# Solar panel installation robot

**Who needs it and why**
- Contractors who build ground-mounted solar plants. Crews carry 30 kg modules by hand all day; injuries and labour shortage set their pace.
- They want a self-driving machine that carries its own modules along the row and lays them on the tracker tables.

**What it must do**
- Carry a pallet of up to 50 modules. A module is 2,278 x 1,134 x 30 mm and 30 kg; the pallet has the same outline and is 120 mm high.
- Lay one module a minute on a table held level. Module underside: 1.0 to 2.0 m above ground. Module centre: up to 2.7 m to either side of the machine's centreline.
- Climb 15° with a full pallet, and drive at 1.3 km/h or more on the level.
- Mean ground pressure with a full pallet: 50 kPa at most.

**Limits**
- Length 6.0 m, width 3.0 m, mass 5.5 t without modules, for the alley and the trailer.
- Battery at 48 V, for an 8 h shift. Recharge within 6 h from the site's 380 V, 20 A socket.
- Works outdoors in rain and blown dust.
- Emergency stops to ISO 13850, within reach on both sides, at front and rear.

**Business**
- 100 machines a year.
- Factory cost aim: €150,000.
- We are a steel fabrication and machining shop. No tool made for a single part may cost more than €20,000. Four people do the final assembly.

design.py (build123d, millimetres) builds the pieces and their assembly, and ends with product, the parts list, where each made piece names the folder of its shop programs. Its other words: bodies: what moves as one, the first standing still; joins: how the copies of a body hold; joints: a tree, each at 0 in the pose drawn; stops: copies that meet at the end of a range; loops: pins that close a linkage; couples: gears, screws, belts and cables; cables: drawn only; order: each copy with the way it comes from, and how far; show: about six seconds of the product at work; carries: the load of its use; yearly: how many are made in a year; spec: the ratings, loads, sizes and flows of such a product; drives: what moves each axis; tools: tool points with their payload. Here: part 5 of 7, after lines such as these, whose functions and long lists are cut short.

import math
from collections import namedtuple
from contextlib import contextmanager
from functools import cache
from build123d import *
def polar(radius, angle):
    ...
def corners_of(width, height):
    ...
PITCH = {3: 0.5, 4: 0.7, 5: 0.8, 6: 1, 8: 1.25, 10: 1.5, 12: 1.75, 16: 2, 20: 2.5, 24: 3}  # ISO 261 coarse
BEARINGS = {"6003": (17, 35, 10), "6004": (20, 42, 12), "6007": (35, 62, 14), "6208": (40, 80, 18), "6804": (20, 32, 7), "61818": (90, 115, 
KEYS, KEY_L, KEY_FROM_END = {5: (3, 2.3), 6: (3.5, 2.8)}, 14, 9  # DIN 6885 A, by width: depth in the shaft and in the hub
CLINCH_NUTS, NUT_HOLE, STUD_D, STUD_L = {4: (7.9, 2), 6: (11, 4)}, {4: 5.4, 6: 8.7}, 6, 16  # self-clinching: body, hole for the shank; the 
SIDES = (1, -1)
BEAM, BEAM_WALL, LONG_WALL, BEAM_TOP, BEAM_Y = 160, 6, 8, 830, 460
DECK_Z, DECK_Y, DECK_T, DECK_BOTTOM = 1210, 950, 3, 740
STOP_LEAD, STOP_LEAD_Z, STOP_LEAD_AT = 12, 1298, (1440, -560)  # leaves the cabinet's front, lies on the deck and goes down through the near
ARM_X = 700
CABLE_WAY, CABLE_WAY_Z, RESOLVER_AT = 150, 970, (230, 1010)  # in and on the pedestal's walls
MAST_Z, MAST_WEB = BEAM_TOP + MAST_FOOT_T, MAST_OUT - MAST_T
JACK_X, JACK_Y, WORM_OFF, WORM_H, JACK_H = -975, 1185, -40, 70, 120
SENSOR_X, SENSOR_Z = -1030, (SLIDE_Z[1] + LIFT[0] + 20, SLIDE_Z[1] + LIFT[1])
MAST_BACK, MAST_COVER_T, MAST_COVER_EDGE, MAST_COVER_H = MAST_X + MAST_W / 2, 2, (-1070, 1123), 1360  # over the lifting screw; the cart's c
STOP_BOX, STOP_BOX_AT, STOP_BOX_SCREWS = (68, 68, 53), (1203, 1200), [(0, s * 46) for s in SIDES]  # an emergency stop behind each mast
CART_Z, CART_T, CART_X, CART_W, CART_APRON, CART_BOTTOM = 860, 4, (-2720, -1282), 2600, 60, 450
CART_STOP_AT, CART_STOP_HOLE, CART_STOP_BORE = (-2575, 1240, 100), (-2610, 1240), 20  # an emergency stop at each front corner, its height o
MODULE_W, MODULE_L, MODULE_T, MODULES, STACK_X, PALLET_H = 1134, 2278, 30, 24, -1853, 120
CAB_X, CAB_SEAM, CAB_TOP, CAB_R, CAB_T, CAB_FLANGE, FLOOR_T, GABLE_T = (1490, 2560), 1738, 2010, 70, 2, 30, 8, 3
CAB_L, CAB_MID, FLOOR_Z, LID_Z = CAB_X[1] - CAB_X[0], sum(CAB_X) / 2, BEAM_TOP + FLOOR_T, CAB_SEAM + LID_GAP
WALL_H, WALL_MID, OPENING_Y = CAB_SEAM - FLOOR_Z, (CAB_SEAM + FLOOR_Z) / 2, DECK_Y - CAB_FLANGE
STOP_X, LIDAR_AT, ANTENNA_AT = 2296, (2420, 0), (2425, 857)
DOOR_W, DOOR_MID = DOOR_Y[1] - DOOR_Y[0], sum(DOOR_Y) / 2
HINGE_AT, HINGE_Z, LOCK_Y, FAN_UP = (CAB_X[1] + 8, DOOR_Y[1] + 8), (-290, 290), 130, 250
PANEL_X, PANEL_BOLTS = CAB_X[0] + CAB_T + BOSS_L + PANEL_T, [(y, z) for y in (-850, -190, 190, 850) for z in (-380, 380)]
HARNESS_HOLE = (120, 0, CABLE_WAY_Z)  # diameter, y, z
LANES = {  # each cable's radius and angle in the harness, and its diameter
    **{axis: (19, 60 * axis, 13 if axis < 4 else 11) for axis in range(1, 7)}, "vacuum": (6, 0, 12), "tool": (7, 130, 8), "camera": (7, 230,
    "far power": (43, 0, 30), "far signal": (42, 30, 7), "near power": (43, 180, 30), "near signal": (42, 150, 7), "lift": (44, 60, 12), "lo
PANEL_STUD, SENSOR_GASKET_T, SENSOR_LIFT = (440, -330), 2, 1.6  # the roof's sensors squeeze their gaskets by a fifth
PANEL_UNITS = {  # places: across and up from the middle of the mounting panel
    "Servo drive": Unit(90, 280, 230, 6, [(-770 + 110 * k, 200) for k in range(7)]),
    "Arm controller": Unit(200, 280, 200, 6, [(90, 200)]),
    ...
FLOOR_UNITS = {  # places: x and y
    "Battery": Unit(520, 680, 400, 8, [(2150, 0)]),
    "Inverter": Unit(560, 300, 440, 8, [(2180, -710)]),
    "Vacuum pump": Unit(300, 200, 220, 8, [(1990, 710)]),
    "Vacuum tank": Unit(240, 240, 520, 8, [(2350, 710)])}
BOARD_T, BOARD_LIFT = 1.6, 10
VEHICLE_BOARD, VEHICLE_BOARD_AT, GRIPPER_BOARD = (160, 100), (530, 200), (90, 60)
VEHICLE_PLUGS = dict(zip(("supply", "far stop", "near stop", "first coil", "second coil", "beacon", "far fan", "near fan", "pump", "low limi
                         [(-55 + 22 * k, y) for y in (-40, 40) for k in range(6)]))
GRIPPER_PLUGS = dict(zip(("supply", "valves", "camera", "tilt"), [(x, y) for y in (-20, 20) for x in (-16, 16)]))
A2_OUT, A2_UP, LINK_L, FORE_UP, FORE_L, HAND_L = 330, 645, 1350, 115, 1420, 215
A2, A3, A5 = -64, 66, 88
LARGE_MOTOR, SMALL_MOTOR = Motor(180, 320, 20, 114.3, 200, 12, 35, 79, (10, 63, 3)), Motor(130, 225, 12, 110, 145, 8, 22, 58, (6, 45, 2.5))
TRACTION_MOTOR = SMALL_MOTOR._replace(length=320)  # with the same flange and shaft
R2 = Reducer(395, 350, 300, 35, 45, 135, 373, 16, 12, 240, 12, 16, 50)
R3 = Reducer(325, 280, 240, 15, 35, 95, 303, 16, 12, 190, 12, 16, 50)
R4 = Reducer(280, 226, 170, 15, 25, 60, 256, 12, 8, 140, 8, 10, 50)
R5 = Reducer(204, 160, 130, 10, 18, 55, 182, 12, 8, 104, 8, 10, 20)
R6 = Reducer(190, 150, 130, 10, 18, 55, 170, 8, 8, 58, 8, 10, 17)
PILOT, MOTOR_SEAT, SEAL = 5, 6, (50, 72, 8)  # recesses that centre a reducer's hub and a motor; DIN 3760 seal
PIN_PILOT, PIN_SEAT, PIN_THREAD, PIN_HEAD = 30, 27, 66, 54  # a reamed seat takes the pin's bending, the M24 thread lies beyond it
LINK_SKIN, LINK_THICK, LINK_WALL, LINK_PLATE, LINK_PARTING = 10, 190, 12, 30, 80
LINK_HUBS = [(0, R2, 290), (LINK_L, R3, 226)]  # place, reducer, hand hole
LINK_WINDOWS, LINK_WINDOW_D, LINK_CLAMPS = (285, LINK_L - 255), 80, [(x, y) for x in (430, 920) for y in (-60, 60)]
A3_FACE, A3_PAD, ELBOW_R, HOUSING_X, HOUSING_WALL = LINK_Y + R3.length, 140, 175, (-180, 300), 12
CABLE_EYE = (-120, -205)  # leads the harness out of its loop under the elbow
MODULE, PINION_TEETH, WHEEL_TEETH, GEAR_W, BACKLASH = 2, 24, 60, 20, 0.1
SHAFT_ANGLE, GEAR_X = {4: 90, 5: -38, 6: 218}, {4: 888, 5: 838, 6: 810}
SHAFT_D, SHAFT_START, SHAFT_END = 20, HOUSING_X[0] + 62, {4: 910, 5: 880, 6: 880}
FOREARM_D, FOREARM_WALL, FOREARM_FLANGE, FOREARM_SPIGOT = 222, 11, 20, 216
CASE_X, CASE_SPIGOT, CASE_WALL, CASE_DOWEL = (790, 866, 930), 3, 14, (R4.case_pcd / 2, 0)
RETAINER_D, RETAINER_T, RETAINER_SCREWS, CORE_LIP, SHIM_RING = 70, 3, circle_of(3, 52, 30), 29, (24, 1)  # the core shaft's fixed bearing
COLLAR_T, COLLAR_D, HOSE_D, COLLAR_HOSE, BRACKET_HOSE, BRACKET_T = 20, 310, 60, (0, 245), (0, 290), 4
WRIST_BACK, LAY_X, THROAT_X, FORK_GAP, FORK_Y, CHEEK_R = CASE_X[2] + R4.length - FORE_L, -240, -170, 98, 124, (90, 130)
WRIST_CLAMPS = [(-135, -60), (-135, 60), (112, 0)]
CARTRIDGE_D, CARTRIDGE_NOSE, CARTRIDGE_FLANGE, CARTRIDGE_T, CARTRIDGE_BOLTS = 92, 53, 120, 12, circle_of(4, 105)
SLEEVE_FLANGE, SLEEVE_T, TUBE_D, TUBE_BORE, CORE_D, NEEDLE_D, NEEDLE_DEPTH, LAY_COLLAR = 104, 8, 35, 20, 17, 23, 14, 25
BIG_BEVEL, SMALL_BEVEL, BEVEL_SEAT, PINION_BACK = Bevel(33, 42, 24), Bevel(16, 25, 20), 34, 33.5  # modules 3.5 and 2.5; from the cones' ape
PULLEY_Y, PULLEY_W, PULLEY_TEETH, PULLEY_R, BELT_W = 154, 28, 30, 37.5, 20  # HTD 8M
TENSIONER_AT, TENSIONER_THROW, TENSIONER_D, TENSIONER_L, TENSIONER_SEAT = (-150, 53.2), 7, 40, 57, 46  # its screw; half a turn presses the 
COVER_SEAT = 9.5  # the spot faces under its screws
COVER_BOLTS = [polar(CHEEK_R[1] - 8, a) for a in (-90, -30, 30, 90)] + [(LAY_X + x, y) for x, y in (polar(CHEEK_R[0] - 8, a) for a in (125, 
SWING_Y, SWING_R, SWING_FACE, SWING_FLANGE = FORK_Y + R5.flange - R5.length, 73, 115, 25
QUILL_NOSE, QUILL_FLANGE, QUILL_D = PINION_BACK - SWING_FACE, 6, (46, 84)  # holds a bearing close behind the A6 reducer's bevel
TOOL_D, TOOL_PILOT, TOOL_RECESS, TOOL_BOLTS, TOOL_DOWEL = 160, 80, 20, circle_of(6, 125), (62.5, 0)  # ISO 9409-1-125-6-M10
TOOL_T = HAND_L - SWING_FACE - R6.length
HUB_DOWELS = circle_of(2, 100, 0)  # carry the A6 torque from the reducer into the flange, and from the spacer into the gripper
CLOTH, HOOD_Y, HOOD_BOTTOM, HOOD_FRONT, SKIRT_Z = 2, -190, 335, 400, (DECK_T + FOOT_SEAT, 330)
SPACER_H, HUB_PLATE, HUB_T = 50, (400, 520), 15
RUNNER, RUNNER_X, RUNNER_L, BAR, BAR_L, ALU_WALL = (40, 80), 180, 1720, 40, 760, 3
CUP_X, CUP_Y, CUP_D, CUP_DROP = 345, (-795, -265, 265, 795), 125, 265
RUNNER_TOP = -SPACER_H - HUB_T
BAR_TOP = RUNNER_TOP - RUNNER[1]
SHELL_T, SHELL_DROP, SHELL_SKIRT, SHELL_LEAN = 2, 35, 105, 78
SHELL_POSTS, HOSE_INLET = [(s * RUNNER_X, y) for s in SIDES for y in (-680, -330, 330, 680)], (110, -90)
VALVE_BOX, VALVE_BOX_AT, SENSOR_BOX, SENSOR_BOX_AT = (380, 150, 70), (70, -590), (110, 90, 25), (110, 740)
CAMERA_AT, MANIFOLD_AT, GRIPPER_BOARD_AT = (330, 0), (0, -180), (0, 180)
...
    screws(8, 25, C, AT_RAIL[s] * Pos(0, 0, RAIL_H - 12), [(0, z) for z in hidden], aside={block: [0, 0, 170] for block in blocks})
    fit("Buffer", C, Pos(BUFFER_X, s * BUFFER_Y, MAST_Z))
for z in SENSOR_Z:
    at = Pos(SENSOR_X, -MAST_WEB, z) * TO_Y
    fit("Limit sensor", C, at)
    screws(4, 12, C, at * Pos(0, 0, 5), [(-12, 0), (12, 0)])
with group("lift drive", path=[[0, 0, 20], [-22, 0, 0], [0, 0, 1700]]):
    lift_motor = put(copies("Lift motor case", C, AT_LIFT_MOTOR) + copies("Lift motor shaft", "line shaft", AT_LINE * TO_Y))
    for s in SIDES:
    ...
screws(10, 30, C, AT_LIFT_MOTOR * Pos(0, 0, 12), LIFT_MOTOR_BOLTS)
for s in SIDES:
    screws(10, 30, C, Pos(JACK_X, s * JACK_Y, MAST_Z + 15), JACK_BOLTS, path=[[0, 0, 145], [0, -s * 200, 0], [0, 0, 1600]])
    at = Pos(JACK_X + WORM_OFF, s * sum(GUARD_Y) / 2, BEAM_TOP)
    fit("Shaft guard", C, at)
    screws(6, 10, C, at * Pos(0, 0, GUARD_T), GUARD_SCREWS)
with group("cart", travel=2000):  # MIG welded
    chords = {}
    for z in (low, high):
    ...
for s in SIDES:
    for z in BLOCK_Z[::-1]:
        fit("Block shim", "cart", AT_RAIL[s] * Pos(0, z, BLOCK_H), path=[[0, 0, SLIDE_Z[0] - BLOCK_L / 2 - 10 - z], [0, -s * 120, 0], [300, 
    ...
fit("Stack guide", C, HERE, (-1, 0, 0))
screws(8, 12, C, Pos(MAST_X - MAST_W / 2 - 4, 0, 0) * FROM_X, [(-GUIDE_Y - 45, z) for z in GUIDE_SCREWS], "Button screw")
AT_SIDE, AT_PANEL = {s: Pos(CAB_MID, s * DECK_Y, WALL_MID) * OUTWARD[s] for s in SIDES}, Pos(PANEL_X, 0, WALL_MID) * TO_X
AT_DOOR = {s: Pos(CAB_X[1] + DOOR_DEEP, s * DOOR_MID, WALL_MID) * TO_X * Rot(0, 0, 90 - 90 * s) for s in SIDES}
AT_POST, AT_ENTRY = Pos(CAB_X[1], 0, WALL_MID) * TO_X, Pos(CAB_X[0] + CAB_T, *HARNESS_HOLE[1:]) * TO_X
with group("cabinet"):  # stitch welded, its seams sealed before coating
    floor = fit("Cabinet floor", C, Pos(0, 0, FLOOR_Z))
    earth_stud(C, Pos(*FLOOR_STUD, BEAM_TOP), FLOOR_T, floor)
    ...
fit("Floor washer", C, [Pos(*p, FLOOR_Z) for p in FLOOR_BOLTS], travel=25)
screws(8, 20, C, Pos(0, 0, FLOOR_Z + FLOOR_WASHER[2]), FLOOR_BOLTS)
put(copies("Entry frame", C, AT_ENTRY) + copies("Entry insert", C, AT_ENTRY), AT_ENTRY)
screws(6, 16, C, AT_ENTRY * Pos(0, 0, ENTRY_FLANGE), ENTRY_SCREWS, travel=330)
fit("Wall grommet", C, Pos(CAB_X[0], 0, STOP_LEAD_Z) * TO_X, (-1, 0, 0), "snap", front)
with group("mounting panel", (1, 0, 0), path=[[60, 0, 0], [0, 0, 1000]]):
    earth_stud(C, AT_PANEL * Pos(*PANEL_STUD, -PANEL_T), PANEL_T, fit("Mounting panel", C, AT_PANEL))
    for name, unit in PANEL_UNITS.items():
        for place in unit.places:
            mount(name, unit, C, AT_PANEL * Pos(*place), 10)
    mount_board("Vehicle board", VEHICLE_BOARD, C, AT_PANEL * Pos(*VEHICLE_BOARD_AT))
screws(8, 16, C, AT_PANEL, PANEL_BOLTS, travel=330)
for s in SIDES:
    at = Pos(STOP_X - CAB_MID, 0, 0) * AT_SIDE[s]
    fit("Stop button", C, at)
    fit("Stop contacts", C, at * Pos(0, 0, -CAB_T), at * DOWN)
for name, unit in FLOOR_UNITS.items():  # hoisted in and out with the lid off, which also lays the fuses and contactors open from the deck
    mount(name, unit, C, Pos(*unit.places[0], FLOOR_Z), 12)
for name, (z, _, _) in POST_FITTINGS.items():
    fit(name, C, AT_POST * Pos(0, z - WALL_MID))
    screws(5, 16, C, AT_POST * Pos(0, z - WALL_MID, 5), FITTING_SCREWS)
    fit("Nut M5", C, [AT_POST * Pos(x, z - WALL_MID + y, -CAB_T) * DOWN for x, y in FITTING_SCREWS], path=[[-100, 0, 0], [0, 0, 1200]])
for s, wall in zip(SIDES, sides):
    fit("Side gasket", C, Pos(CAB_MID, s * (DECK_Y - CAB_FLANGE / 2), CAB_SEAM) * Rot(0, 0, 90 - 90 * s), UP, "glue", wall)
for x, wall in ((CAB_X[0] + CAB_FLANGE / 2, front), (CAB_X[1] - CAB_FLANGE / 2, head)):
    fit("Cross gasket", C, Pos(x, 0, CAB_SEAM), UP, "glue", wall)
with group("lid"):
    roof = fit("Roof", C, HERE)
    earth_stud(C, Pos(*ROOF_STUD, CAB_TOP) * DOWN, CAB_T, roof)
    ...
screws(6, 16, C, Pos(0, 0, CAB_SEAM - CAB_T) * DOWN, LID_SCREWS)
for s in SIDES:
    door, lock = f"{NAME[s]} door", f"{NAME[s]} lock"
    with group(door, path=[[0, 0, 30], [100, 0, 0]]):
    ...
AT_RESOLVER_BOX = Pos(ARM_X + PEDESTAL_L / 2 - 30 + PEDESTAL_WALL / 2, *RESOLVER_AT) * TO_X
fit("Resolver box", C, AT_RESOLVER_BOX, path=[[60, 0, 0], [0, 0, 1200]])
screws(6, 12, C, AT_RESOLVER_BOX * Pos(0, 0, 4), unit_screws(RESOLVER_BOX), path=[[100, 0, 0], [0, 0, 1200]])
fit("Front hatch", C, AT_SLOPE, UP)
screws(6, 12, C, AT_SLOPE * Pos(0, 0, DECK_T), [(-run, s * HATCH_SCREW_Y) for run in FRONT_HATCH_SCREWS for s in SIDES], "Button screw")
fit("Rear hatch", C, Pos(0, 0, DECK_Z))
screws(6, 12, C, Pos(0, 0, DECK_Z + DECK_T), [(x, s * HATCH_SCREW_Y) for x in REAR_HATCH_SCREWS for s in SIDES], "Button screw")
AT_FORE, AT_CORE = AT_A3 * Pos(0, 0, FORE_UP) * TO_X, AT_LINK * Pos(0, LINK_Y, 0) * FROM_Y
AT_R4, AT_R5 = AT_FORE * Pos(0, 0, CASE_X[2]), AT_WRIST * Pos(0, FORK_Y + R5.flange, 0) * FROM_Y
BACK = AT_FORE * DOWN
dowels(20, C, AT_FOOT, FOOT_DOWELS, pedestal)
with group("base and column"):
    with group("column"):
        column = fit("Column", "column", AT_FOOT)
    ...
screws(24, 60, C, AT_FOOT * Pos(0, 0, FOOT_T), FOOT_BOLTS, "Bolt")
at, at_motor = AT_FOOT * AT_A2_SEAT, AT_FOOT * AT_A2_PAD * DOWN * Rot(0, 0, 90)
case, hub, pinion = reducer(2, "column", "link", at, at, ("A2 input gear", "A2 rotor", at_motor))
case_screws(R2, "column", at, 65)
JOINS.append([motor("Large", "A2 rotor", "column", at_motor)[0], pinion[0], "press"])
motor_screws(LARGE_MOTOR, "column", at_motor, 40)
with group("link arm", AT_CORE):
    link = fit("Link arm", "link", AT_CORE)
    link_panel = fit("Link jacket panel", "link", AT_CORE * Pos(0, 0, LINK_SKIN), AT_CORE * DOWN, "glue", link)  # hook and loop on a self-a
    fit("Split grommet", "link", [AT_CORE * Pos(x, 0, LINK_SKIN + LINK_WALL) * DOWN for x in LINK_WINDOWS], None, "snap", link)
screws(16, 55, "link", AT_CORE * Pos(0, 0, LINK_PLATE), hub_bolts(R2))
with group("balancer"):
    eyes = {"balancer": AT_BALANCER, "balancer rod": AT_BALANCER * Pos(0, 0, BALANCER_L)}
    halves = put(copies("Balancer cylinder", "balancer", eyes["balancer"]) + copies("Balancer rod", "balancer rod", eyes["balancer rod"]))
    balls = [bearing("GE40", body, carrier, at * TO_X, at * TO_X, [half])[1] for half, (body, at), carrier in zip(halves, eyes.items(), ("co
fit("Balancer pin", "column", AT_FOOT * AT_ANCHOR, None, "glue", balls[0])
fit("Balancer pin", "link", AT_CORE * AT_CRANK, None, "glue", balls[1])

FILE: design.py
with group("arm", AT_A3 * TO_Y):
    with group("forearm"):
        fit("Wrist housing", "wrist", AT_WRIST)
        grease_plugs("wrist", AT_WRIST, WRIST_PORTS)
        tube_at, core_at = [AT_FORE * Rot(0, 0, SHAFT_ANGLE[axis] + 180 / WHEEL_TEETH) for axis in (5, 6)]
        apex = Pos(0, 0, LAY_AT) * DOWN
        with group("wrist input", BACK):
            tube = fit("Bend tube", "A5 input", tube_at)
            fit("Needle bearing", "A5 input", tube_at * Pos(0, 0, LAY_AT - BEVEL_SEAT - NEEDLE_DEPTH + 1), None, "press", tube)
            circlip("A5 input", tube_at, TUBE_D, TUBE_CLIPS[2], tube, AT_FORE)
            with group("input sleeve", AT_FORE):
                sleeve = fit("Input sleeve", "wrist", AT_FORE * Pos(0, 0, FORE_L + WRIST_BACK))
                bearing("6007", "wrist", "A5 input", AT_FORE * Pos(0, 0, LAY_AT - CARTRIDGE_NOSE - BEARINGS["6007"][2]), AT_FORE, sleeve, tube)
            key("A5 input", tube_at, TUBE_D, TUBE_KEYS[1], tube)
            big_pinion = fit("A5 bevel pinion", "A5 input", tube_at * apex, AT_FORE, "press", tube)
            with group("core shaft", AT_FORE):
                core = fit("Core shaft", "A6 input", core_at)
                key("A6 input", core_at, CORE_D, CORE_KEYS[1], core)
                small_pinion = fit("A6 bevel pinion", "A6 input", core_at * apex, AT_FORE, "press", core)
        with group("swing housing", AT_WRIST * TO_X):
            swing = fit("Swing housing", "swing", AT_SWING)
            grease_plugs("swing", AT_SWING, SWING_PORTS)
            bearing("61818", "swing", "wrist", AT_SWING * AT_SWING_BEARING * Pos(0, 0, -BEARINGS["61818"][2]), AT_SWING * FROM_Y, swing)
            at = AT_SWING * AT_SWING_FRONT
            with group("A6 reducer", at):
                case, hub6, input6 = reducer(6, "swing", "flange", at, at, ("A6 reducer input", "A6 reducer input", at))
                with group("pinion quill", at * DOWN):
                    bearing("6003", "swing", "A6 reducer input", at * Pos(0, 0, QUILL_NOSE), at * DOWN, fit("Pinion quill", "swing", at), input6)
                key("A6 reducer input", at, CORE_D, SMALL_BEVEL.toe + 1 - SWING_FACE + KEY_FROM_END, input6)
                last_pinion = fit("A6 bevel pinion", "A6 reducer input", AT_SWING * TO_X, at * DOWN, "press", input6)
            case_screws(R6, "swing", at, 30)
            joint("A6 reducer input", "swing", at)
            at = at * Pos(0, 0, R6.length)
            dowels(10, "flange", at * Rot(0, 0, 90), HUB_DOWELS, hub6)
            tool_flange = fit("Tool flange", "flange", at * Rot(0, 0, 90))
            screws(10, 40, "flange", at * Pos(0, 0, TOOL_T - TOOL_RECESS), hub_bolts(R6))
        case, hub5, input5 = reducer(5, "wrist", "swing", AT_R5, AT_R5 * DOWN, ("A5 reducer input", "A5 reducer input", AT_R5))
        screws(8, 30, "wrist", AT_R5 * DOWN, case_bolts(R5))
        screws(10, 70, "swing", AT_SWING * Pos(0, FORK_Y + R5.flange + R5.depth - 12, 0) * TO_Y, hub_bolts(R5))
        PLACES["A5 reducer hub"][0] = AT_SWING * Pos(0, FORK_Y + R5.flange, 0) * FROM_Y
        key("A5 reducer input", AT_R5, SHAFT_D, FORK_Y + R5.flange - LAY_KEYS[1], input5)
        belted, bevels = {1: [("A5 reducer input", AT_WRIST * TO_Y, input5)], -1: []}, {}
        joint("A5 reducer input", "wrist", AT_WRIST * TO_Y)
        for name, x, s, mate, cone in (("A5 lay shaft", LAY_X, 1, tube_at * apex, BIG_BEVEL), ("A6 lay shaft", LAY_X, -1, core_at * apex, SMALL_BEVEL), ("A6 cross shaft", 0, -1, AT_SWING * TO_X, SMALL_BEVEL)):
            at = AT_WRIST * Pos(x, 0, 0) * OUTWARD[s]
            turn = meshed(at, mate, cone)
            with group(name, at):
                cartridge, shaft = fit("Cartridge", "wrist", at), fit("Lay shaft", name, turn)
                bearing("6004", "wrist", name, at * Pos(0, 0, CARTRIDGE_NOSE), at * DOWN, cartridge, shaft)
                bearing("6004", "wrist", name, at * Pos(0, 0, FORK_Y), at, cartridge, shaft)
                for z in LAY_KEYS:
                    key(name, turn, SHAFT_D, z, shaft)
                bevels[name] = fit(f"{name[:2]} bevel gear", name, turn, at * DOWN, "press", shaft)
            screws(6, 25, "wrist", at * Pos(0, 0, FORK_Y + CARTRIDGE_T), CARTRIDGE_BOLTS)
            belted[s].append((name, turn, shaft))
            joint(name, "wrist", AT_WRIST * Pos(x, 0, 0) * TO_Y)
        pulleys, belts, covers = {}, {}, {}
        for s, axis in zip(SIDES, ("A5", "A6")):
            cheek = AT_WRIST * AT_CHEEK[s]
            fit("Sealing plug", "wrist", [cheek * Pos(*p, -10) for p in WRIST_CLAMPS], None, "press", ["Wrist housing-1"])
            with group(f"{axis} belt drive", cheek):
                for name, at, shaft in belted[s]:
                    pulleys[name] = fit("Pulley", name, at * Pos(0, 0, PULLEY_Y), None, "clamp", shaft)
                belts[s] = fit("Wrist belt", "wrist", cheek * Pos(0, 0, ROLLER_Z), in_place="wound")  # endless: laid round the loose pulleys
            at, roller = cheek * Pos(*TENSIONER_AT), f"{axis} tension roller"
            put(copies("Tensioner sleeve", "wrist", at) + copies("Tension roller", roller, at * Pos(0, TENSIONER_THROW, ROLLER_Z - 12)), cheek)
            screws(8, 60, "wrist", at * Pos(0, 0, TENSIONER_SEAT))
            joint(roller, "wrist", at * Pos(0, TENSIONER_THROW, ROLLER_Z))
            covers[s] = fit("Wrist cover", "wrist", AT_WRIST * AT_CHEEK[s])
            screws(6, 20, "wrist", AT_WRIST * AT_CHEEK[s] * Pos(0, 0, COVER_SEAT), COVER_BOLTS)
        wheel_at = {4: AT_FORE * Rot(0, 0, SHAFT_ANGLE[4] + 180 / WHEEL_TEETH), 5: tube_at, 6: core_at}
        fit("Hose collar", "arm", AT_R4 * Pos(0, 0, R4.flange), BACK)
        case, hub4, input4 = reducer(4, "arm", "wrist", AT_R4, BACK, ("A4 reducer input", "A4 input", wheel_at[4] * Pos(0, 0, CASE_X[2])))
        screws(10, 80, "wrist", AT_R4 * DOWN * Pos(0, 0, R4.depth - 12), hub_bolts(R4))
        carried, wheels, pinions, shafts = {4: input4, 5: tube, 6: core}, {}, {}, {}
        shaft_at = {axis: AT_FORE * Pos(*SHAFT_AT[axis]) * Rot(0, 0, SHAFT_ANGLE[axis]) for axis in SHAFT_AT}

        def wheel(axis):
            key(f"A{axis} input", wheel_at[axis], GEAR_BORE[axis], GEAR_X[axis] + GEAR_W / 2, carried[axis])
            wheels[axis] = fit(f"A{axis} wheel", f"A{axis} input", wheel_at[axis] * Pos(0, 0, GEAR_X[axis]), BACK, "press" if axis == 4 else "glue", carried[axis])

        def pinion(axis, way):
            circlip(f"A{axis} rotor", shaft_at[axis], SHAFT_D, (GEAR_X[axis], -1), shafts[axis], way)
            key(f"A{axis} rotor", shaft_at[axis], SHAFT_D, GEAR_X[axis] + GEAR_W / 2, shafts[axis])
            pinions[axis] = fit("Pinion", f"A{axis} rotor", shaft_at[axis] * Pos(0, 0, GEAR_X[axis]), way, "press", shafts[axis])

        def gear_case(k, name, middle):
            at = AT_FORE * Pos(0, 0, CASE_X[k])
            case = fit(name, "arm", at)
            grease_plugs("arm", at, CASE_PORTS)
            bearing(CASE_BEARING[k][0], "arm", middle, at * Pos(0, 0, -CASE_SPIGOT), BACK, case, carried[6 - k], "glue")
            return [bearing("6004", "arm", f"A{axis} rotor", at * Pos(*SHAFT_AT[axis], -CASE_SPIGOT), BACK, case)[1] for axis in SHAFT_AT]

        wheel(4)
        with group("front gear case", BACK):
            rings = gear_case(1, "Front gear case", "A5 input")
            dowels(10, "arm", AT_FORE * Pos(0, 0, CASE_X[1]) * DOWN, [CASE_DOWEL], ["Front gear case-1"])
            shafts[4] = fit("A4 drive shaft", "A4 rotor", shaft_at[4], BACK)
            pinion(4, AT_FORE)
        for axis, clips in ((5, TUBE_CLIPS), (6, CORE_CLIPS)):
            circlip(f"A{axis} input", wheel_at[axis], GEAR_BORE[axis], clips[1], carried[axis], BACK)
            if axis == 6:
                fit("Shim ring", "A6 input", core_at * Pos(0, 0, GEAR_X[6] + GEAR_W), BACK)
            wheel(axis)
            if axis == 5:
                circlip("A5 input", tube_at, TUBE_D, clips[0], tube, BACK)
            with group(f"A{axis} drive shaft", BACK):
                shafts[axis] = fit(f"A{axis} drive shaft", f"A{axis} rotor", shaft_at[axis])
                pinion(axis, AT_FORE)
        fit("Wheel spacer", "A6 input", core_at * Pos(0, 0, GEAR_X[6] - CORE_SPACER[2]), BACK)
        with group("rear gear case", BACK):
            rings += gear_case(0, "Rear gear case", "A6 input")
            at = AT_FORE * Pos(0, 0, CASE_X[0] - CASE_SPIGOT) * Rot(0, 180, 0)
            fit("Bearing retainer", "arm", at)
            screws(6, 12, "arm", at * Pos(0, 0, RETAINER_T), RETAINER_SCREWS)
        fit("Shim ring", "A6 input", core_at * Pos(0, 0, CORE_CLIPS[0][0]), BACK)
        circlip("A6 input", core_at, CORE_D, CORE_CLIPS[0], core, BACK)
        forearm = fit("Forearm", "arm", AT_FORE * Pos(0, 0, HOUSING_X[1]), BACK)
        screws(8, 200, "arm", AT_FORE * Pos(0, 0, CASE_X[0] - FOREARM_FLANGE) * DOWN, case_bolts(R4), singly=True)
        with group("shaft steady", BACK, travel=500):
            at = AT_FORE * Pos(0, 0, HOUSING_X[1] + 1 - PILOT)
            steady = fit("Shaft steady", "arm", at, None, "glue", forearm)
            rings += [bearing("6804", "arm", f"A{axis} rotor", at * Pos(*SHAFT_AT[axis]), BACK, steady)[1] for axis in SHAFT_AT]
        JOINS.extend([ring[0], shafts[axis][0], "glue"] for ring, axis in zip(rings, [*SHAFT_AT] * 3))
    with group("arm housing", BACK):
        housing = fit("Arm housing", "arm", AT_A3)
        grease_plugs("arm", AT_A3, HOUSING_PORTS)
        fit("Split grommet", "arm", AT_A3 * FROM_Y * Pos(*CABLE_EYE, -LINK_WALL / 2), None, "snap", housing)
        at, at_motor = AT_A3 * AT_A3_SEAT, AT_A3 * AT_A3_PAD * DOWN * Rot(0, 0, 180)
        fit("Shaft seal", "arm", at * Pos(0, 0, -R3.depth - 3 - SEAL[2]), None, "press", housing)
        case, hub, input3 = reducer(3, "arm", "link", at, at, ("A3 input gear", "A3 rotor", at_motor))
        PLACES["A3 reducer hub"][0] = AT_CORE * Pos(LINK_L, 0, -R3.length)
        case_screws(R3, "arm", at, 55)
        JOINS.append([motor("Large", "A3 rotor", "arm", at_motor)[0], input3[0], "press"])
        motor_screws(LARGE_MOTOR, "arm", at_motor, 40)
    at = AT_FORE * Pos(0, 0, HOUSING_X[1] + FOREARM_FLANGE)
    bracket = fit("Hose bracket", "arm", at, AT_A3)
    fit("Hose grip", "arm", at * Pos(*BRACKET_HOSE), None, "snap", bracket)
    screws(10, 40, "arm", at, [p for p in FOREARM_BOLTS if p not in BRACKET_BOLTS], singly=True)
    screws(10, 40, "arm", at * Pos(0, 0, BRACKET_T), BRACKET_BOLTS, singly=True)
    for axis, (y, z) in SHAFT_AT.items():
        at = AT_FORE * Pos(y, z, HOUSING_X[0]) * Rot(0, 0, -90 if axis == 4 else 180)
        with group(f"A{axis} motor", BACK):
            rotor = motor("Wrist", f"A{axis} rotor", "arm", at)
            fit("Motor coupling", f"A{axis} rotor", at * Pos(0, 0, SHAFT_START - HOUSING_X[0] - 2), None, "clamp", rotor + shafts[axis])  # two clamp hubs that plug together on a spider, drawn as one
        motor_screws(SMALL_MOTOR, "arm", at, 25)
PLACES["A2 reducer hub"][0] = AT_CORE * Pos(0, 0, -R2.length)
screws(16, 55, "link", AT_CORE * Pos(LINK_L, 0, LINK_PLATE), hub_bolts(R3))
for (x, _, hand_hole), name in zip(LINK_HUBS, ("Shoulder lid", "Elbow lid")):
    fit(name, "link", AT_CORE * Pos(x, 0, LINK_OUT))
    screws(6, 12, "link", AT_CORE * Pos(x, 0, LINK_OUT + 3), lid_bolts(hand_hole), "Button screw")
joint("A3", "link", AT_A3 * TO_Y, (-120 - A3, 168 - A3), moves="arm")
joint("A4", "arm", AT_WRIST * TO_X, (-350, 350), moves="wrist")
joint("A5", "wrist", AT_WRIST * TO_Y, (-125 - A5, 125 - A5), moves="swing")
joint("A6", "swing", AT_SWING * TO_X, (-350, 350), moves="flange")
# The wrist is a differential: the controller turns the A5 input by A4 + 55 A5, and the A6 input by A4 - A5 - 47 A6; each train is given here with the axes before it at rest
couple("A3 rotor", "A3", (input3, hub), ratio=220, unit=True)
couple("A4 input", "A4", (input4, hub4), ratio=55, unit=True)
couple("A5 reducer input", "A5", (input5, hub5), ratio=55, unit=True)
couple("A5 lay shaft", "A5 reducer input", (pulleys["A5 lay shaft"], pulleys["A5 reducer input"]), belt=belts[1][0])
couple("A5 input", "A5 lay shaft", (big_pinion, bevels["A5 lay shaft"]), ratio=1)
couple("A6 reducer input", "A6", (input6, hub6), ratio=47, unit=True)
couple("A6 cross shaft", "A6 reducer input", (bevels["A6 cross shaft"], last_pinion), ratio=1)
couple("A6 lay shaft", "A6 cross shaft", (pulleys["A6 lay shaft"], pulleys["A6 cross shaft"]), belt=belts[-1][0])
couple("A6 input", "A6 lay shaft", (small_pinion, bevels["A6 lay shaft"]), ratio=-1)
for axis in SHAFT_AT:
    joint(f"A{axis} input", "arm", AT_FORE * Pos(0, 0, GEAR_X[axis]))
    couple(f"A{axis} rotor", f"A{axis} input", (pinions[axis], wheels[axis]), ratio=-WHEEL_TEETH / PINION_TEETH)

# Gripper
G, AT_SHELL = "flange", AT_TOOL * Pos(0, 0, -SHELL_DROP)
UNDER = AT_TOOL * DOWN
dowels(10, G, UNDER, [TOOL_DOWEL], tool_flange)
with group("gripper", UNDER):
    runners = fit("Runner", G, [AT_TOOL * Pos(s * RUNNER_X, 0, RUNNER_TOP - RUNNER[1] / 2) * FROM_Y for s in SIDES], AT_TOOL)  # TIG welded
    weld("Cup bar", G, [AT_TOOL * Pos(0, y, BAR_TOP - BAR / 2) * TO_X for y in CUP_Y], UNDER, runners)
    hub_plate = weld("Hub plate", G, AT_TOOL * Pos(0, 0, -SPACER_H), None, runners)
    weld("Camera bracket", G, AT_SHELL, AT_TOOL * TO_X, runners[:1])
    for s, runner in zip(SIDES, runners):
        weld("Shell post", G, [AT_TOOL * Pos(x, y, RUNNER_TOP) for x, y in SHELL_POSTS if x * s > 0], None, [runner])
    dowels(10, G, AT_TOOL * Pos(0, 0, -SPACER_H), HUB_DOWELS, hub_plate)
    stems = [AT_TOOL * Pos(s * CUP_X, y, BAR_TOP - BAR) for s in SIDES for y in CUP_Y]
    fit("Cup stem", G, stems, UNDER)
    fit("Stem nut", G, [at * Pos(0, 0, BAR) for at in stems])
    cups = fit("Suction cup", G, [at * Pos(0, 0, -STEM_END) for at in stems], UNDER)
    mount("Vacuum manifold", MANIFOLD, G, AT_TOOL * Pos(*MANIFOLD_AT, RUNNER_TOP) * DOWN, 16)
    mount_board("Gripper board", GRIPPER_BOARD, G, AT_TOOL * Pos(*GRIPPER_BOARD_AT, RUNNER_TOP) * DOWN)
    fit("Board cover", G, AT_TOOL * Pos(*GRIPPER_BOARD_AT, RUNNER_TOP) * DOWN)
    screws(4, 12, G, AT_TOOL * Pos(*GRIPPER_BOARD_AT, RUNNER_TOP - 4) * DOWN, BOARD_COVER_SCREWS, travel=60)
    with group("gripper shell", AT_TOOL):
        shell = fit("Gripper shell", G, AT_SHELL)
        fit("Hose swivel", G, AT_SHELL * Pos(*HOSE_INLET, -SHELL_T), None, "snap", shell)
        for name, size, at in (("Camera power box", VALVE_BOX, VALVE_BOX_AT), ("Tilt sensor", SENSOR_BOX, SENSOR_BOX_AT)):
            fit(name, G, AT_SHELL * Pos(*at))
            screws(6, 10, G, AT_SHELL * Pos(*at, -SHELL_T) * DOWN, box_screws(size))
    fit("Camera", G, AT_SHELL * Pos(*CAMERA_AT, -SHELL_T - CAMERA_BRACKET[2]), UNDER)  # it finds the stack, and the next place on the rack, while the gripper is empty
    screws(6, 16, G, AT_SHELL * Pos(*CAMERA_AT), CAMERA_SCREWS, "Button screw")
    screws(6, 12, G, AT_SHELL, SHELL_POSTS, "Button screw")
    fit("Tool spacer", G, AT_TOOL)
screws(10, 80, G, AT_TOOL * Pos(0, 0, RUNNER_TOP) * DOWN, TOOL_BOLTS, travel=350)

# "glue" is hook and loop on self-adhesive strips, and "tied" a panel that is slit and wrapped round its joint
AT_SHOULDER_HOOD, AT_ELBOW_HOOD = AT_FOOT * Pos(0, HOOD_Y, 0) * TO_Y, AT_A3 * Pos(0, HOOD_Y, 0) * TO_Y
skirt = fit("Base jacket", C, AT_FOOT * FROM_Y, None, "glue", ["Rear hatch-1"])
fit("Base jacket", C, AT_FOOT * Rot(0, 0, 180) * FROM_Y, None, "sew", skirt)
fit("Link jacket", "link", AT_CORE * Pos(0, 0, LINK_SKIN), None, "sew", link_panel)
hood = fit("Shoulder jacket", "column", AT_SHOULDER_HOOD, None, "glue", ["Large motor resolver-2"])
fit("Shoulder jacket panel", "column", AT_SHOULDER_HOOD, None, "sew", hood, in_place="tied")
hood = fit("Elbow jacket", "arm", AT_ELBOW_HOOD, None, "glue", ["Large motor resolver-3"])
fit("Elbow jacket panel", "arm", AT_ELBOW_HOOD, None, "sew", hood, in_place="tied")
hood_front = fit("Elbow jacket front", "arm", AT_ELBOW_HOOD, None, "sew", hood)
sleeve = []
for s in SIDES:
    sleeve = fit("Forearm jacket", "arm", AT_A3 * Pos(0, 0, FORE_UP) * OUTWARD[s], None, "sew", hood_front + sleeve)
    fit("Wrist jacket", "wrist", AT_WRIST * AT_CHEEK[s], None, "glue", covers[s])

# The load
below = fit("Pallet", "cart", Pos(STACK_X, 0, CART_Z), path=[[0, 0, 45], [-1500, 0, 0]], join="rests", to=platform)
for k in range(MODULES):
    at = Pos(STACK_X, 0, CART_Z + PALLET_H + k * MODULE_T)
    frame = copies("Module frame", "cart", at)
    corners = [at * Pos(*corner) * Rot(0, 0, angle) for corner, angle in zip(corners_of(MODULE_W, MODULE_L), (180, 90, 270, 0)) if k % 2 == 0]
    put(frame + copies("Module seal", "cart", at) + copies("Module glass", "cart", at) + copies("Module corner", "cart", *corners), path=[[0, 0, 5], [-1500, 0, 0]])
    JOINS.append([frame[0], below[0], "rests"])
    below = frame


# ---- Cables: a path is a list of (body, point); its corners are rounded
CABLES = []


def on(body, at, *points):
    return [(body, (at * Pos(*p)).position) for p in points]


def cable(diameter, path, finish="black rubber", radius=0):
    ways = [(b - a).normalized() for (_, a), (_, b) in zip(path, path[1:])]
    spans = [(b - a).length for (_, a), (_, b) in zip(path, path[1:])]
    wanted = [0, *[(radius or 4 * diameter) * math.tan(math.radians(u.get_angle(v)) / 2) + 1 for u, v in zip(ways, ways[1:])], 0]
    share = [0.98 * span / (a + b + 1e-9) for span, a, b in zip(spans, wanted, wanted[1:])]
    stations = [(*path[0], ways[0])]
    for k, (body, corner) in enumerate(path[1:-1], 1):
        run = wanted[k] * min(1, share[k - 1], share[k])
        stations += [(body, corner - ways[k - 1] * run, ways[k - 1]), (body, corner + ways[k] * run, ways[k])]
    stations.append((*path[-1], ways[-1]))
    CABLES.append({"d": diameter, "finish": finish, "through": [[body, [round(v, 1) for v in point], heading(way)] for body, point, way in stations]})


def lane(path, place):
    """The path of one cable of a harness that sets out along x; its place is a radius and an angle."""
    offset, beside = Vector(0, *polar(*place[:2])), []
    ways = [(b - a).normalized() for (_, a), (_, b) in zip(path, path[1:])]
    for (body, corner), u, v in zip(path, (ways[0], *ways), (*ways, ways[-1])):
        lean = offset.dot(v) / (1 + u.dot(v))
        beside.append((body, corner + offset - u * lean))
        offset -= (u + v) * lean
    return beside


def to_motor(name, size, signal):
    """The last corner and the end of a cable at a motor's socket."""
    (_, body, at), (stator, brake, end) = MOTORS[name], motor_stack(size)
    radius, z = (0.36 * size.frame + 20, (brake + end) / 2) if signal else (size.frame / 2 + 18, stator + 28)
    return on(body, at, (0, radius + (36 if signal else 60), z), (0, radius, z))


WIRE_OUT, WIRE_Z = 305, 1400  # the cabinet's wiring runs before the panel and over the floor's units


def socket(name, u=0, v=0, k=0):
    """The end of a wire on a unit in the cabinet, and its first corner."""
    if name in FLOOR_UNITS:
        unit = FLOOR_UNITS[name]
        return on(C, Pos(*unit.places[k]) * Pos(u, v), (0, 0, FLOOR_Z + unit.depth + 8 * (name != "Vacuum tank")), (0, 0, WIRE_Z + 60 * (name == "Vacuum tank")))
    if name in POST_FITTINGS:
        return on(C, AT_POST * Pos(u, POST_FITTINGS[name][0] - WALL_MID + v), (0, 0, -45), (0, 0, -115), *[(0, 250, -115)] * (name == "Charging inlet"))
    if name in VEHICLE_PLUGS:
        return on(C, AT_PANEL * Pos(*VEHICLE_BOARD_AT) * Pos(*VEHICLE_PLUGS[name]), (0, 0, BOARD_LIFT + BOARD_T), (0, 0, WIRE_OUT))
    return on(C, AT_PANEL * Pos(*PANEL_UNITS[name].places[k]) * Pos(u, v), (0, 0, PANEL_UNITS[name].depth + 8), (0, 0, WIRE_OUT))


def wire(diameter, start, end, finish="black rubber"):
    """From any start to an end on the panel; it clears the battery before it drops."""
    (_, a), (_, b) = start[-1], end[-1]
    over = [(C, Vector(b.X, (a.Y + b.Y) / 2, a.Z))] if a.X > b.X + 1 and b.Z < WIRE_Z - 150 else []
    cable(diameter, start + over + end[::-1], finish)


def underside(name, k, u=0, out=0):
    unit = PANEL_UNITS[name]
    return on(C, AT_PANEL * Pos(*unit.places[k]) * Pos(u, 0, out or unit.depth / 2), (0, -unit.height / 2, 0), (0, -unit.height / 2 - 70, 0))


RED, BLUE, ORANGE, GREY, EARTH, AIR = "red rubber", "blue rubber", "orange rubber", "grey rubber", "#9bc41e rubber", "blue plastic"
MAIN_LEAD = 20  # 120 mm2 with 125 C insulation, for the 400 A fuse
cable(MAIN_LEAD, socket("Battery", 100, 60) + socket("Main switch", 11)[::-1], RED)
wire(MAIN_LEAD, socket("Main switch", -11), socket("Fuse", 0, 20), RED)
wire(MAIN_LEAD, socket("Fuse", 0, -20) + on(C, AT_PANEL, (400, -340, WIRE_OUT), (245, -340, WIRE_OUT)), socket("Contactor", 11, 0, 1), RED)
wire(MAIN_LEAD, socket("Contactor", -11, 0, 1) + on(C, AT_PANEL, (300, -10, WIRE_OUT), (140, -10, WIRE_OUT)), socket("Contactor", 11), RED)
wire(MAIN_LEAD, socket("Inverter", -60, 40), socket("Contactor", -11), RED)
cable(MAIN_LEAD, socket("Inverter", 60, 40) + socket("Battery", 100, -60)[::-1], BLUE)
for k in range(2):
    wire(12, socket("Contactor", -9, 10 - 20 * k), socket("Traction fuse", 0, -14, k), RED)
    wire(12, socket("Traction fuse", 0, 14, k), socket("Traction controller", -25, 30, k), RED)
    wire(12, socket("Battery", -40 * k, -150), socket("Traction controller", 25, 30, k), BLUE)
    wire(7, socket("Arm controller", -40, -50 + 20 * k), socket("Traction controller", 0, -30, k), GREY)
    wire(6, socket(("first coil", "second coil")[k]), socket("Contactor", 0, 14, k), GREY)
    wire(5, socket("Contactor", 0, -14, k), socket("Arm controller", 40, -60 + 14 * k), GREY)  # mirror contact
wire(5, socket("Contactor", 12, -10), socket("Precharge relay", -7), RED)
wire(5, socket("Precharge relay", 7), socket("Precharge resistor", 0, 10), RED)
wire(5, socket("Precharge resistor", 0, -10), socket("Contactor", -12, -10), RED)
wire(5, socket("Precharge relay", 0, 8), socket("Arm controller", 40, -30), GREY)

wire(9, socket("Fuse", 10, -20), socket("Converter fuse", 0, -14), RED)
wire(6, socket("Converter fuse", 0, 14), socket("Converter", -20, 30), RED)
wire(14, socket("Converter", 0, -30), socket("Fuse block", 0, -22))
wire(6, socket("Battery", -80, -150), socket("Converter", 20, 30), BLUE)
wire(14, socket("Charging inlet"), socket("Charger", 50), ORANGE)
for k, colour in enumerate((RED, BLUE)):
    wire(12, socket("Battery", -100 + 40 * k, 150), socket("Charger", -70 + 40 * k), colour)  # 35 mm2
wire(16, socket("Inverter", -120, -40), socket("Servo drive", 0, 50), ORANGE)
for k in range(6):
    wire(12, socket("Servo drive", 15, 20, k), socket("Servo drive", -15, 20, k + 1), ORANGE)  # DC link, 2 x 6 mm2
    wire(6, socket("Servo drive", 15, -30, k), socket("Servo drive", -15, -30, k + 1), GREY)  # bus and safe torque off
    wire(10, socket("Servo drive", 15, -5, k), socket("Servo drive", -15, -5, k + 1))  # 24 V for logic and brakes, 2 x 4 mm2
wire(6, socket("Servo drive", 15, -30, 6), socket("Arm controller", -40, 30), GREY)
wire(10, socket("Fuse block", 18, -8), socket("Servo drive", 15, -5, 6))
wire(7, socket("Fuse block", 5, 4), socket("Arm controller", -20, -62))  # to the terminals of the gripper's lead
wire(6, socket("Reset button"), socket("Arm controller", 0, 40), GREY)
for k, end in enumerate((socket("supply"), socket("Arm controller", 0, -50), socket("Vision computer", 0, -40), socket("Radio", 0, -25))):
    wire(7, socket("Fuse block", -21 + 14 * k, 20), end)
wire(6, socket("Arm controller", 40, 40), socket("Vision computer", -25, 40), GREY)
wire(6, socket("Vision computer", 25, 40), socket("Radio", -20, 25), GREY)
wire(6, socket("Arm controller", 40, 0), socket("bus"), GREY)
wire(6, socket("Beacon"), socket("beacon"))
wire(6, socket("Vacuum pump", -50), socket("pump"), GREY)
wire(9, socket("Vacuum pump"), socket("Fuse block", -18, 0))
cable(16, socket("Vacuum pump", 50) + socket("Vacuum tank", -20)[::-1], AIR)
earthed = [socket("Charger", 0, -50), *[socket("Servo drive", 0, -60, k) for k in range(7)], socket("Inverter", -140, 40), *[on(body, at, (0, 0, STUD_L), (0, 0, 90)) for body, at in EARTH_STUDS]]
for k, start in enumerate(earthed):
    if start[0][0] != C:  # a loop of slack at the door's hinges
        start += on(C, HERE, (CAB_X[1] - 80, math.copysign(DECK_Y - 70, start[0][1].Y), WIRE_Z + 60), (CAB_X[1] - 160, math.copysign(DECK_Y - 130, start[0][1].Y), WIRE_Z + 220))
    wire(5, start, socket("Earth bar", 10 * (k % 2) - 5, 36 - 12 * (k // 2)), EARTH)
for at, end in ((LIDAR_AT, socket("Vision computer")), (ANTENNA_AT, socket("Radio", 20, 25))):
    wire(7, on(C, Pos(*at, CAB_TOP), (0, 0, SENSOR_LIFT), (0, 0, -150)), end)
for s in SIDES:
    wire(7, on(C, Pos(STOP_X - CAB_MID, 0, 0) * AT_SIDE[s], (0, 0, -CAB_T - 45), (0, 0, -85)) + on(C, HERE, (STOP_X - 150, s * (DECK_Y - 85), WIRE_Z + 80)), socket(f"{NAME[s]} stop"), GREY)
    fan = on(f"{NAME[s]} door", AT_DOOR[s] * Pos(0, FAN_UP, -25), (60, 0, 0), (DOOR_W / 2 - 110, 0, 0))
    wire(4, fan + on(C, HERE, (CAB_X[1] - 40, s * (DECK_Y - 60), fan[-1][1].Z + 130), (CAB_X[1] - 120, s * (DECK_Y - 130), WIRE_Z + 250)), socket(f"{NAME[s]} fan"))

# The masts' stop buttons lie in series with the near one of the cabinet
box_x, box_y, box_z = MAST_BACK + 35, STOP_BOX_AT[0], STOP_BOX_AT[1] - STOP_BOX[1] / 2
lying = DECK_Z + DECK_T + STOP_LEAD / 2 + 1
cable(STOP_LEAD, on(C, Pos(STOP_X, -DECK_Y, WALL_MID + 11), (0, CAB_T + 45, 0), (0, 130, 0))
      + on(C, HERE, (STOP_X - 150, 130 - DECK_Y, WIRE_Z + 110), (PANEL_X + WIRE_OUT, 0, WIRE_Z + 110), (PANEL_X + WIRE_OUT, 0, STOP_LEAD_Z), (CAB_X[0] - 70, 0, STOP_LEAD_Z), (1400, -180, lying), (1470, -290, lying))
      + on(C, Pos(*STOP_LEAD_AT), (15, 160, lying), (0, 80, lying + 50), (0, 0, lying + 50), (0, 0, 1020))
      + on(C, HERE, (1200, -720, 960), (-450, -720, 960), (-750, -720, 780), (-900, -720, 780), (-900, -1050, 780), (box_x, -box_y - 15, 780), (box_x, -box_y - 15, box_z)))
cable(8, on(C, HERE, (box_x, 15 - box_y, box_z), (box_x, 15 - box_y, BEAM_TOP - BEAM - 5), (box_x, box_y, BEAM_TOP - BEAM - 5), (box_x, box_y, box_z)))
# The cart's two follow in the same series; their lead hangs in a loop, whose bottom rises half as far as the cart but is drawn at rest
(lead_x, lead_y), lead_z = CART_STOP_HOLE, CART_Z + CART_STOP_AT[2] - STOP_BOX[1] / 2
cable(8, on(C, HERE, (box_x, box_y - 20, box_z), (box_x, box_y - 20, 1110), (-872, 1112, 1110), (-872, 1112, 1680), (-930, 1085, 1680), (-930, 1085, 1130), (-1055, 1085, 1130))
      + on("cart", HERE, (-1055, 1085, 1525), (-1220, 885, 1525), (-1220, 885, 770), (lead_x, 885, 770), (lead_x, lead_y - 5, 770), (lead_x, lead_y - 5, lead_z)))
cable(8, on("cart", HERE, (lead_x, lead_y + 5, lead_z), (lead_x, lead_y + 5, 755), (lead_x, -lead_y, 755), (lead_x, -lead_y, lead_z)))

# The harness leaves the cabinet, twists in A1, bows out behind the shoulder, runs inside the link arm and rolls in a loop under the elbow
HARNESS_X, HARNESS_Z = PANEL_X + 190, HARNESS_HOLE[2]
HARNESS = (on(C, HERE, (HARNESS_X, 0, HARNESS_Z), (ARM_X, 0, HARNESS_Z)) + on("column", AT_FOOT, (0, 0, 520), (-130, 10, 690), (0, 10, 805), (270, -10, 910))
           + on("link", AT_CORE, (LINK_WINDOWS[0], 0, -130), (LINK_WINDOWS[0], 0, 125), (LINK_WINDOWS[1], 0, 125), (LINK_WINDOWS[1], 0, -60))
           + on("arm", AT_A3, (80, -155, -245), (215, -155, -150), (215, -55, -150), (70, -55, -245), (CABLE_EYE[0], -75, CABLE_EYE[1]), (CABLE_EYE[0], 80, CABLE_EYE[1])))
BRANCHES = {1: (2, on("column", AT_FOOT, (-20, -20, 560))), 2: (2, on("column", AT_FOOT, (20, 10, 560), (70, 150, 645))), 3: (None, on("arm", AT_A3, (-50, 170, -200))),
            4: (None, on("arm", AT_A3, (-220, 130, -90), (-260, 160, 100))), 5: (None, on("arm", AT_A3, (-230, 100, -170))), 6: (None, on("arm", AT_A3, (-240, 80, -200), (-270, -30, -160)))}
for axis, (leaves, branch) in BRANCHES.items():
    size, name = LARGE_MOTOR if axis < 4 else SMALL_MOTOR, f"A{axis} rotor"
    cable(LANES[axis][2], underside("Servo drive", axis - 1, 0, HARNESS_X - PANEL_X) + lane(HARNESS, LANES[axis])[:leaves] + branch + to_motor(name, size, False), ORANGE)
    trunk = lane(HARNESS, (26, 60 * axis + 30))
    start = on(C, AT_RESOLVER_BOX * Pos(0, 10 * axis - 42), (0, 0, RESOLVER_BOX.depth + 8), (0, 0, 160)) + on(C, HERE, (AT_RESOLVER_BOX.position.X + 160, trunk[0][1].Y, trunk[0][1].Z))
    cable(7, start + trunk[1:leaves] + [(body, point + Vector(12, 0, 12)) for body, point in branch] + to_motor(name, size, True), "green rubber")
cable(LANES["resolvers"][2], underside("Arm controller", 0, -50, 150) + lane(HARNESS, LANES["resolvers"])[:1] + on(C, HERE, (AT_RESOLVER_BOX.position.X + 220, 0, HARNESS_Z + LANES["resolvers"][0])) + on(C, AT_RESOLVER_BOX, (0, 32, 220), (0, 32, RESOLVER_BOX.depth + 8)), GREY)
for k, s in enumerate((-1, 1)):
    for signal, (radius, angle, diameter) in enumerate((LANES[f"{NAME[s]} power"], LANES[f"{NAME[s]} signal"])):  # 3 x 35 mm2 with brake cores; resolver
        first, last = lane(HARNESS, (radius, angle))[0], to_motor(f"{NAME[s]} traction rotor", TRACTION_MOTOR, signal)
        drop = on(C, HERE, (1230, first[1].Y, first[1].Z), (1230, s * 250, 560))
        cable(diameter, socket("Traction controller", 40 - 80 * signal, 0, k) + [first] + drop + [(C, last[0][1] + Vector(0, 0, 30)), last[1]], "green rubber" if signal else ORANGE)


def to_the_lift(name, y):
    first = lane(HARNESS, LANES[name])[0]
    return [first] + on(C, HERE, (1000, first[1].Y, first[1].Z), (ARM_X, 2 * first[1].Y + y / 2, CABLE_WAY_Z), (400, y / 3, CABLE_WAY_Z), (220, y / 3, CABLE_WAY_Z), (-560, y, CABLE_WAY_Z), (-700, y, 780), (-895, y, 780))


cable(LANES["lift"][2], underside("Servo drive", 6, 0, HARNESS_X - PANEL_X) + to_the_lift("lift", 130) + on(C, Pos(0, 0, MAST_Z + WORM_H + 20), (-895, 130, -50), (-942, 130, 0), (-942, 40, 0)), ORANGE)
for k, (name, z) in enumerate(zip(("low limit", "high limit"), SENSOR_Z)):
    x, web = SENSOR_X + 32 * k, 3.5 - MAST_WEB
    end = on(C, HERE, *([(x + 10, web, z), (SENSOR_X + 20, web, z)] if k else [(x, web, z - 13)]))
    cable(LANES[name][2], socket(name) + to_the_lift(name, -60 - 8 * k) + on(C, Pos(-8 * k, 0), (-895, -60 - 8 * k, 860), (-895, -1090, 860), (-905, -1090, 1010), (-925, web, 1010)) + on(C, HERE, (x + 10 * k, web, 1150)) + end, GREY)

# The dress pack: vacuum, 24 V with the bus, and camera data, in a corrugated hose and a sleeve round the wrist
# Its loop lets A4 and A6 turn by about half a turn each way, which the work needs; the joints below have the bare arm's ranges
HOSE = on("arm", AT_FORE, (*BRACKET_HOSE, HOUSING_X[1] - 30), (*BRACKET_HOSE, HOOD_FRONT + 90), (*COLLAR_HOSE, CASE_X[2] - 130), (*COLLAR_HOSE, CASE_X[2] + 90))
SLEEVE = HOSE[-1:] + on("arm", AT_FORE, (*COLLAR_HOSE, CASE_X[2] + 260)) + on("wrist", AT_WRIST, (-20, -80, 250), (230, -120, 170), (350, -125, 20), (290, -125, -65))
NECK = SLEEVE[-1:] + on(G, AT_TOOL * Pos(*HOSE_INLET), (80, -20, 75), (0, 0, 40), (0, 0, 2 - SHELL_DROP))
cable(HOSE_D, HOSE, "black plastic", 400)
cable(HOSE_D + 20, SLEEVE, "#e2552b rubber", 400)
cable(HOSE_D, NECK, "black plastic", 400)
DRESS = (HARNESS + on("arm", AT_A3, (-20, 150, -225), (150, 170, -140), (190, 170, 200), (160, 20, FORE_UP + 235), (245, 0, FORE_UP + BRACKET_HOSE[1]))
         + HOSE[1:-1] + SLEEVE[1:-1] + NECK[1:-1] + on(G, AT_TOOL, (*HOSE_INLET, -215)))
cable(LANES["vacuum"][2], socket("Vacuum tank", 20) + on(C, HERE, (PANEL_X + WIRE_OUT, 300, WIRE_Z + 60), (PANEL_X + WIRE_OUT, LANES["vacuum"][0], HARNESS_Z)) + lane(DRESS, LANES["vacuum"])[1:]
      + on(G, AT_TOOL, (0, MANIFOLD_AT[1], -215), (0, MANIFOLD_AT[1], RUNNER_TOP - MANIFOLD.depth - 8)), AIR, 120)
for s in SIDES:
    for k, y in enumerate(CUP_Y):
        top, low, port, aside = BAR_TOP + 40, BAR_TOP - BAR - 12, (s * (18 + 10 * k), MANIFOLD_AT[1]), y - math.copysign(62, y)
        cable(8, on(G, AT_TOOL, (s * CUP_X, y, top), (s * CUP_X, y, top + 35), (s * CUP_X, aside, top + 35), (s * CUP_X, aside, low), (s * (90 + 10 * k), aside, low), (*port, low), (*port, RUNNER_TOP - MANIFOLD.depth - 8)), AIR)


def gripper_plug(name, out=75):
    return on(G, AT_TOOL * Pos(*GRIPPER_BOARD_AT, RUNNER_TOP) * DOWN * Pos(*GRIPPER_PLUGS[name]), (0, 0, BOARD_LIFT + BOARD_T), (0, 0, out))


cable(LANES["tool"][2], underside("Arm controller", 0, -20, 170) + lane(DRESS, LANES["tool"]) + gripper_plug("supply", 150)[::-1], GREY, 120)
cable(LANES["camera"][2], underside("Vision computer", 0, 0, 90) + on(C, HERE, (HARNESS_X, 120, HARNESS_Z + 200)) + lane(DRESS, LANES["camera"]) + on(G, AT_SHELL * Pos(VALVE_BOX_AT[0] - 5, VALVE_BOX_AT[1]), (0, 0, -180), (0, 0, 0)), BLUE, 120)
cable(6, gripper_plug("valves") + on(G, AT_TOOL * Pos(*MANIFOLD_AT, RUNNER_TOP), (20, 100, -40), (20, MANIFOLD.height / 2, -40)), GREY)
cable(6, gripper_plug("camera") + on(G, AT_SHELL, (120, 60, -95), (120, -300, -70), (VALVE_BOX_AT[0], VALVE_BOX_AT[1] + 6, -70), (VALVE_BOX_AT[0], VALVE_BOX_AT[1] + 6, 0)), GREY)
cable(6, gripper_plug("tilt") + on(G, AT_SHELL * Pos(*SENSOR_BOX_AT), (0, 0, -70), (0, 0, 0)), GREY)
cable(6, on(G, AT_SHELL, (VALVE_BOX_AT[0] + 5, VALVE_BOX_AT[1], 0), (VALVE_BOX_AT[0] + 5, VALVE_BOX_AT[1], -70), (140, -300, -70), (135, -40, -128), (235, -20, -128), (235, 0, -50), (CAMERA_AT[0] - CAMERA[0] / 2, 0, -50)), GREY)

# ---- Pieces
PIECES = {}


def made(material, finish, *names, **more):
    PIECES.update({name: {"folder": name.lower().replace(" ", "_"), "material": material, "finish": finish, **more} for name in names})


def bought(title, material, finish, grams, **more):
    """grams: the weight of each piece of the unit."""
    PIECES.update({name: {"bought": title, "material": material, "finish": finish, "grams": weight, **more} for name, weight in grams.items()})


def threads(name, size, depth, points=((0, 0),), at=HERE, male=False, pitch=None):
    PIECES[name].setdefault("threads", []).extend({"male": male, "d": size, "pitch": pitch or PITCH[size], "from": spot(at * Pos(*p)), "to": spot(at * Pos(*p, -depth))} for p in points)


WHITE, PALE, DARK, BLACK, SIGNAL, CLOTH_ORANGE = "#eeeeea paint", "#d5d9de paint", "#2c2e31 paint", "black paint", "#e8601c paint", "#e2552b fabric"
S355, S235, C45, A6061 = "structural steel S355", "mild steel S235", "steel C45", "aluminium 6061-T6"
BOTH = lambda *names: [f"{side} {name}" for name in names for side in ("Far", "Near")]
made(S355, WHITE, "Long beam", "Mast beam", "Cross beam", "Leg", "Inner track plate", "Outer track plate", "Track roof", "Track bulkhead", "Pedestal side", "Pedestal end", "Pedestal plate", "Lift motor seat",
     "Cart chord", "Cart tie", "Cart leg", "Cart gusset", "Cart upright", "Cart carrier", "Slide plate", "Nut shelf", "Block stop", "Pallet stop", "Rail bed", "Cap lug", "Mast cap", *BOTH("mast", "mast foot"))
made(S235, WHITE, "Rear deck rib", "Front deck rib", "Deck side", "Front hatch", "Rear hatch", "Platform", "Pallet guide", "Stack guide", "Shaft guard", *BOTH("deck wing"),
     "Cabinet floor", "Cabinet front", "Cabinet side", "Cabinet sill", "Cabinet post", "Panel boss", "Roof", "Gable", "Door")
made(S235, "grey paint", "Mounting panel")
made("stainless steel 304", "steel", "Block shim")
made(S355, DARK, "Idler yoke", "Idler hub", "Idler disc")
made("wear steel 450 HB", DARK, "Sprocket")
made(C45, "steel", "Idler axle", "Lay shaft", "Bend tube")
made("hardened shaft steel", "steel", "Line shaft", "A4 drive shaft", "A5 drive shaft", "A6 drive shaft", "Core shaft")
made("alloy steel 42CrMo4", "blackened steel", "Balancer pin", "Tool flange")
made("case-hardening steel 16MnCr5", "steel", "Pinion", "A4 wheel", "A5 wheel", "A6 wheel")
made("ductile iron", SIGNAL, "Base", "Column", "Link arm")
made("aluminium A356", SIGNAL, "Arm housing", "Forearm", "Wrist housing", "Swing housing", "Wrist cover")
made(S235, SIGNAL, "Shoulder lid", "Elbow lid")
made(S235, BLACK, "Hose bracket")
made(A6061, "aluminium", "Front gear case", "Rear gear case", "Cartridge", "Input sleeve", "Tool spacer", "Hub plate", "Shell post")
made(A6061, BLACK, "Hose collar")
made("aluminium 6063-T6", "aluminium", "Runner", "Cup bar")
made("aluminium 5052-H32", PALE, "Gripper shell")
made("foam", "black rubber", "Side gasket", "Cross gasket")
made("fabric", CLOTH_ORANGE, *[name for name in PLACES if "jacket" in name])
made("FR4", "green", "Vehicle board", "Gripper board")
made(S355, WHITE, "Track end plate", "Drive cowl", "Knee plate", "Mast beam end", "Stop plate")
made(S235, WHITE, "Mast cover")
made("stainless steel 304", "steel", "Bearing retainer")
made(C45, "steel", "Wheel spacer")
made(A6061, "aluminium", "Shaft steady", "Pinion quill")
made("aluminium 5052-H32", "aluminium", "Camera bracket")
made("acetal (POM)", "black plastic", "Cable tube")
made("rubber EPDM", "black rubber", "Sensor gasket")
made(S235, WHITE, "Lid strip")
threads("Balancer pin", 24, PIN_THREAD - PIN_SEAT - 10, at=Pos(0, 0, -PIN_SEAT - 4), male=True)
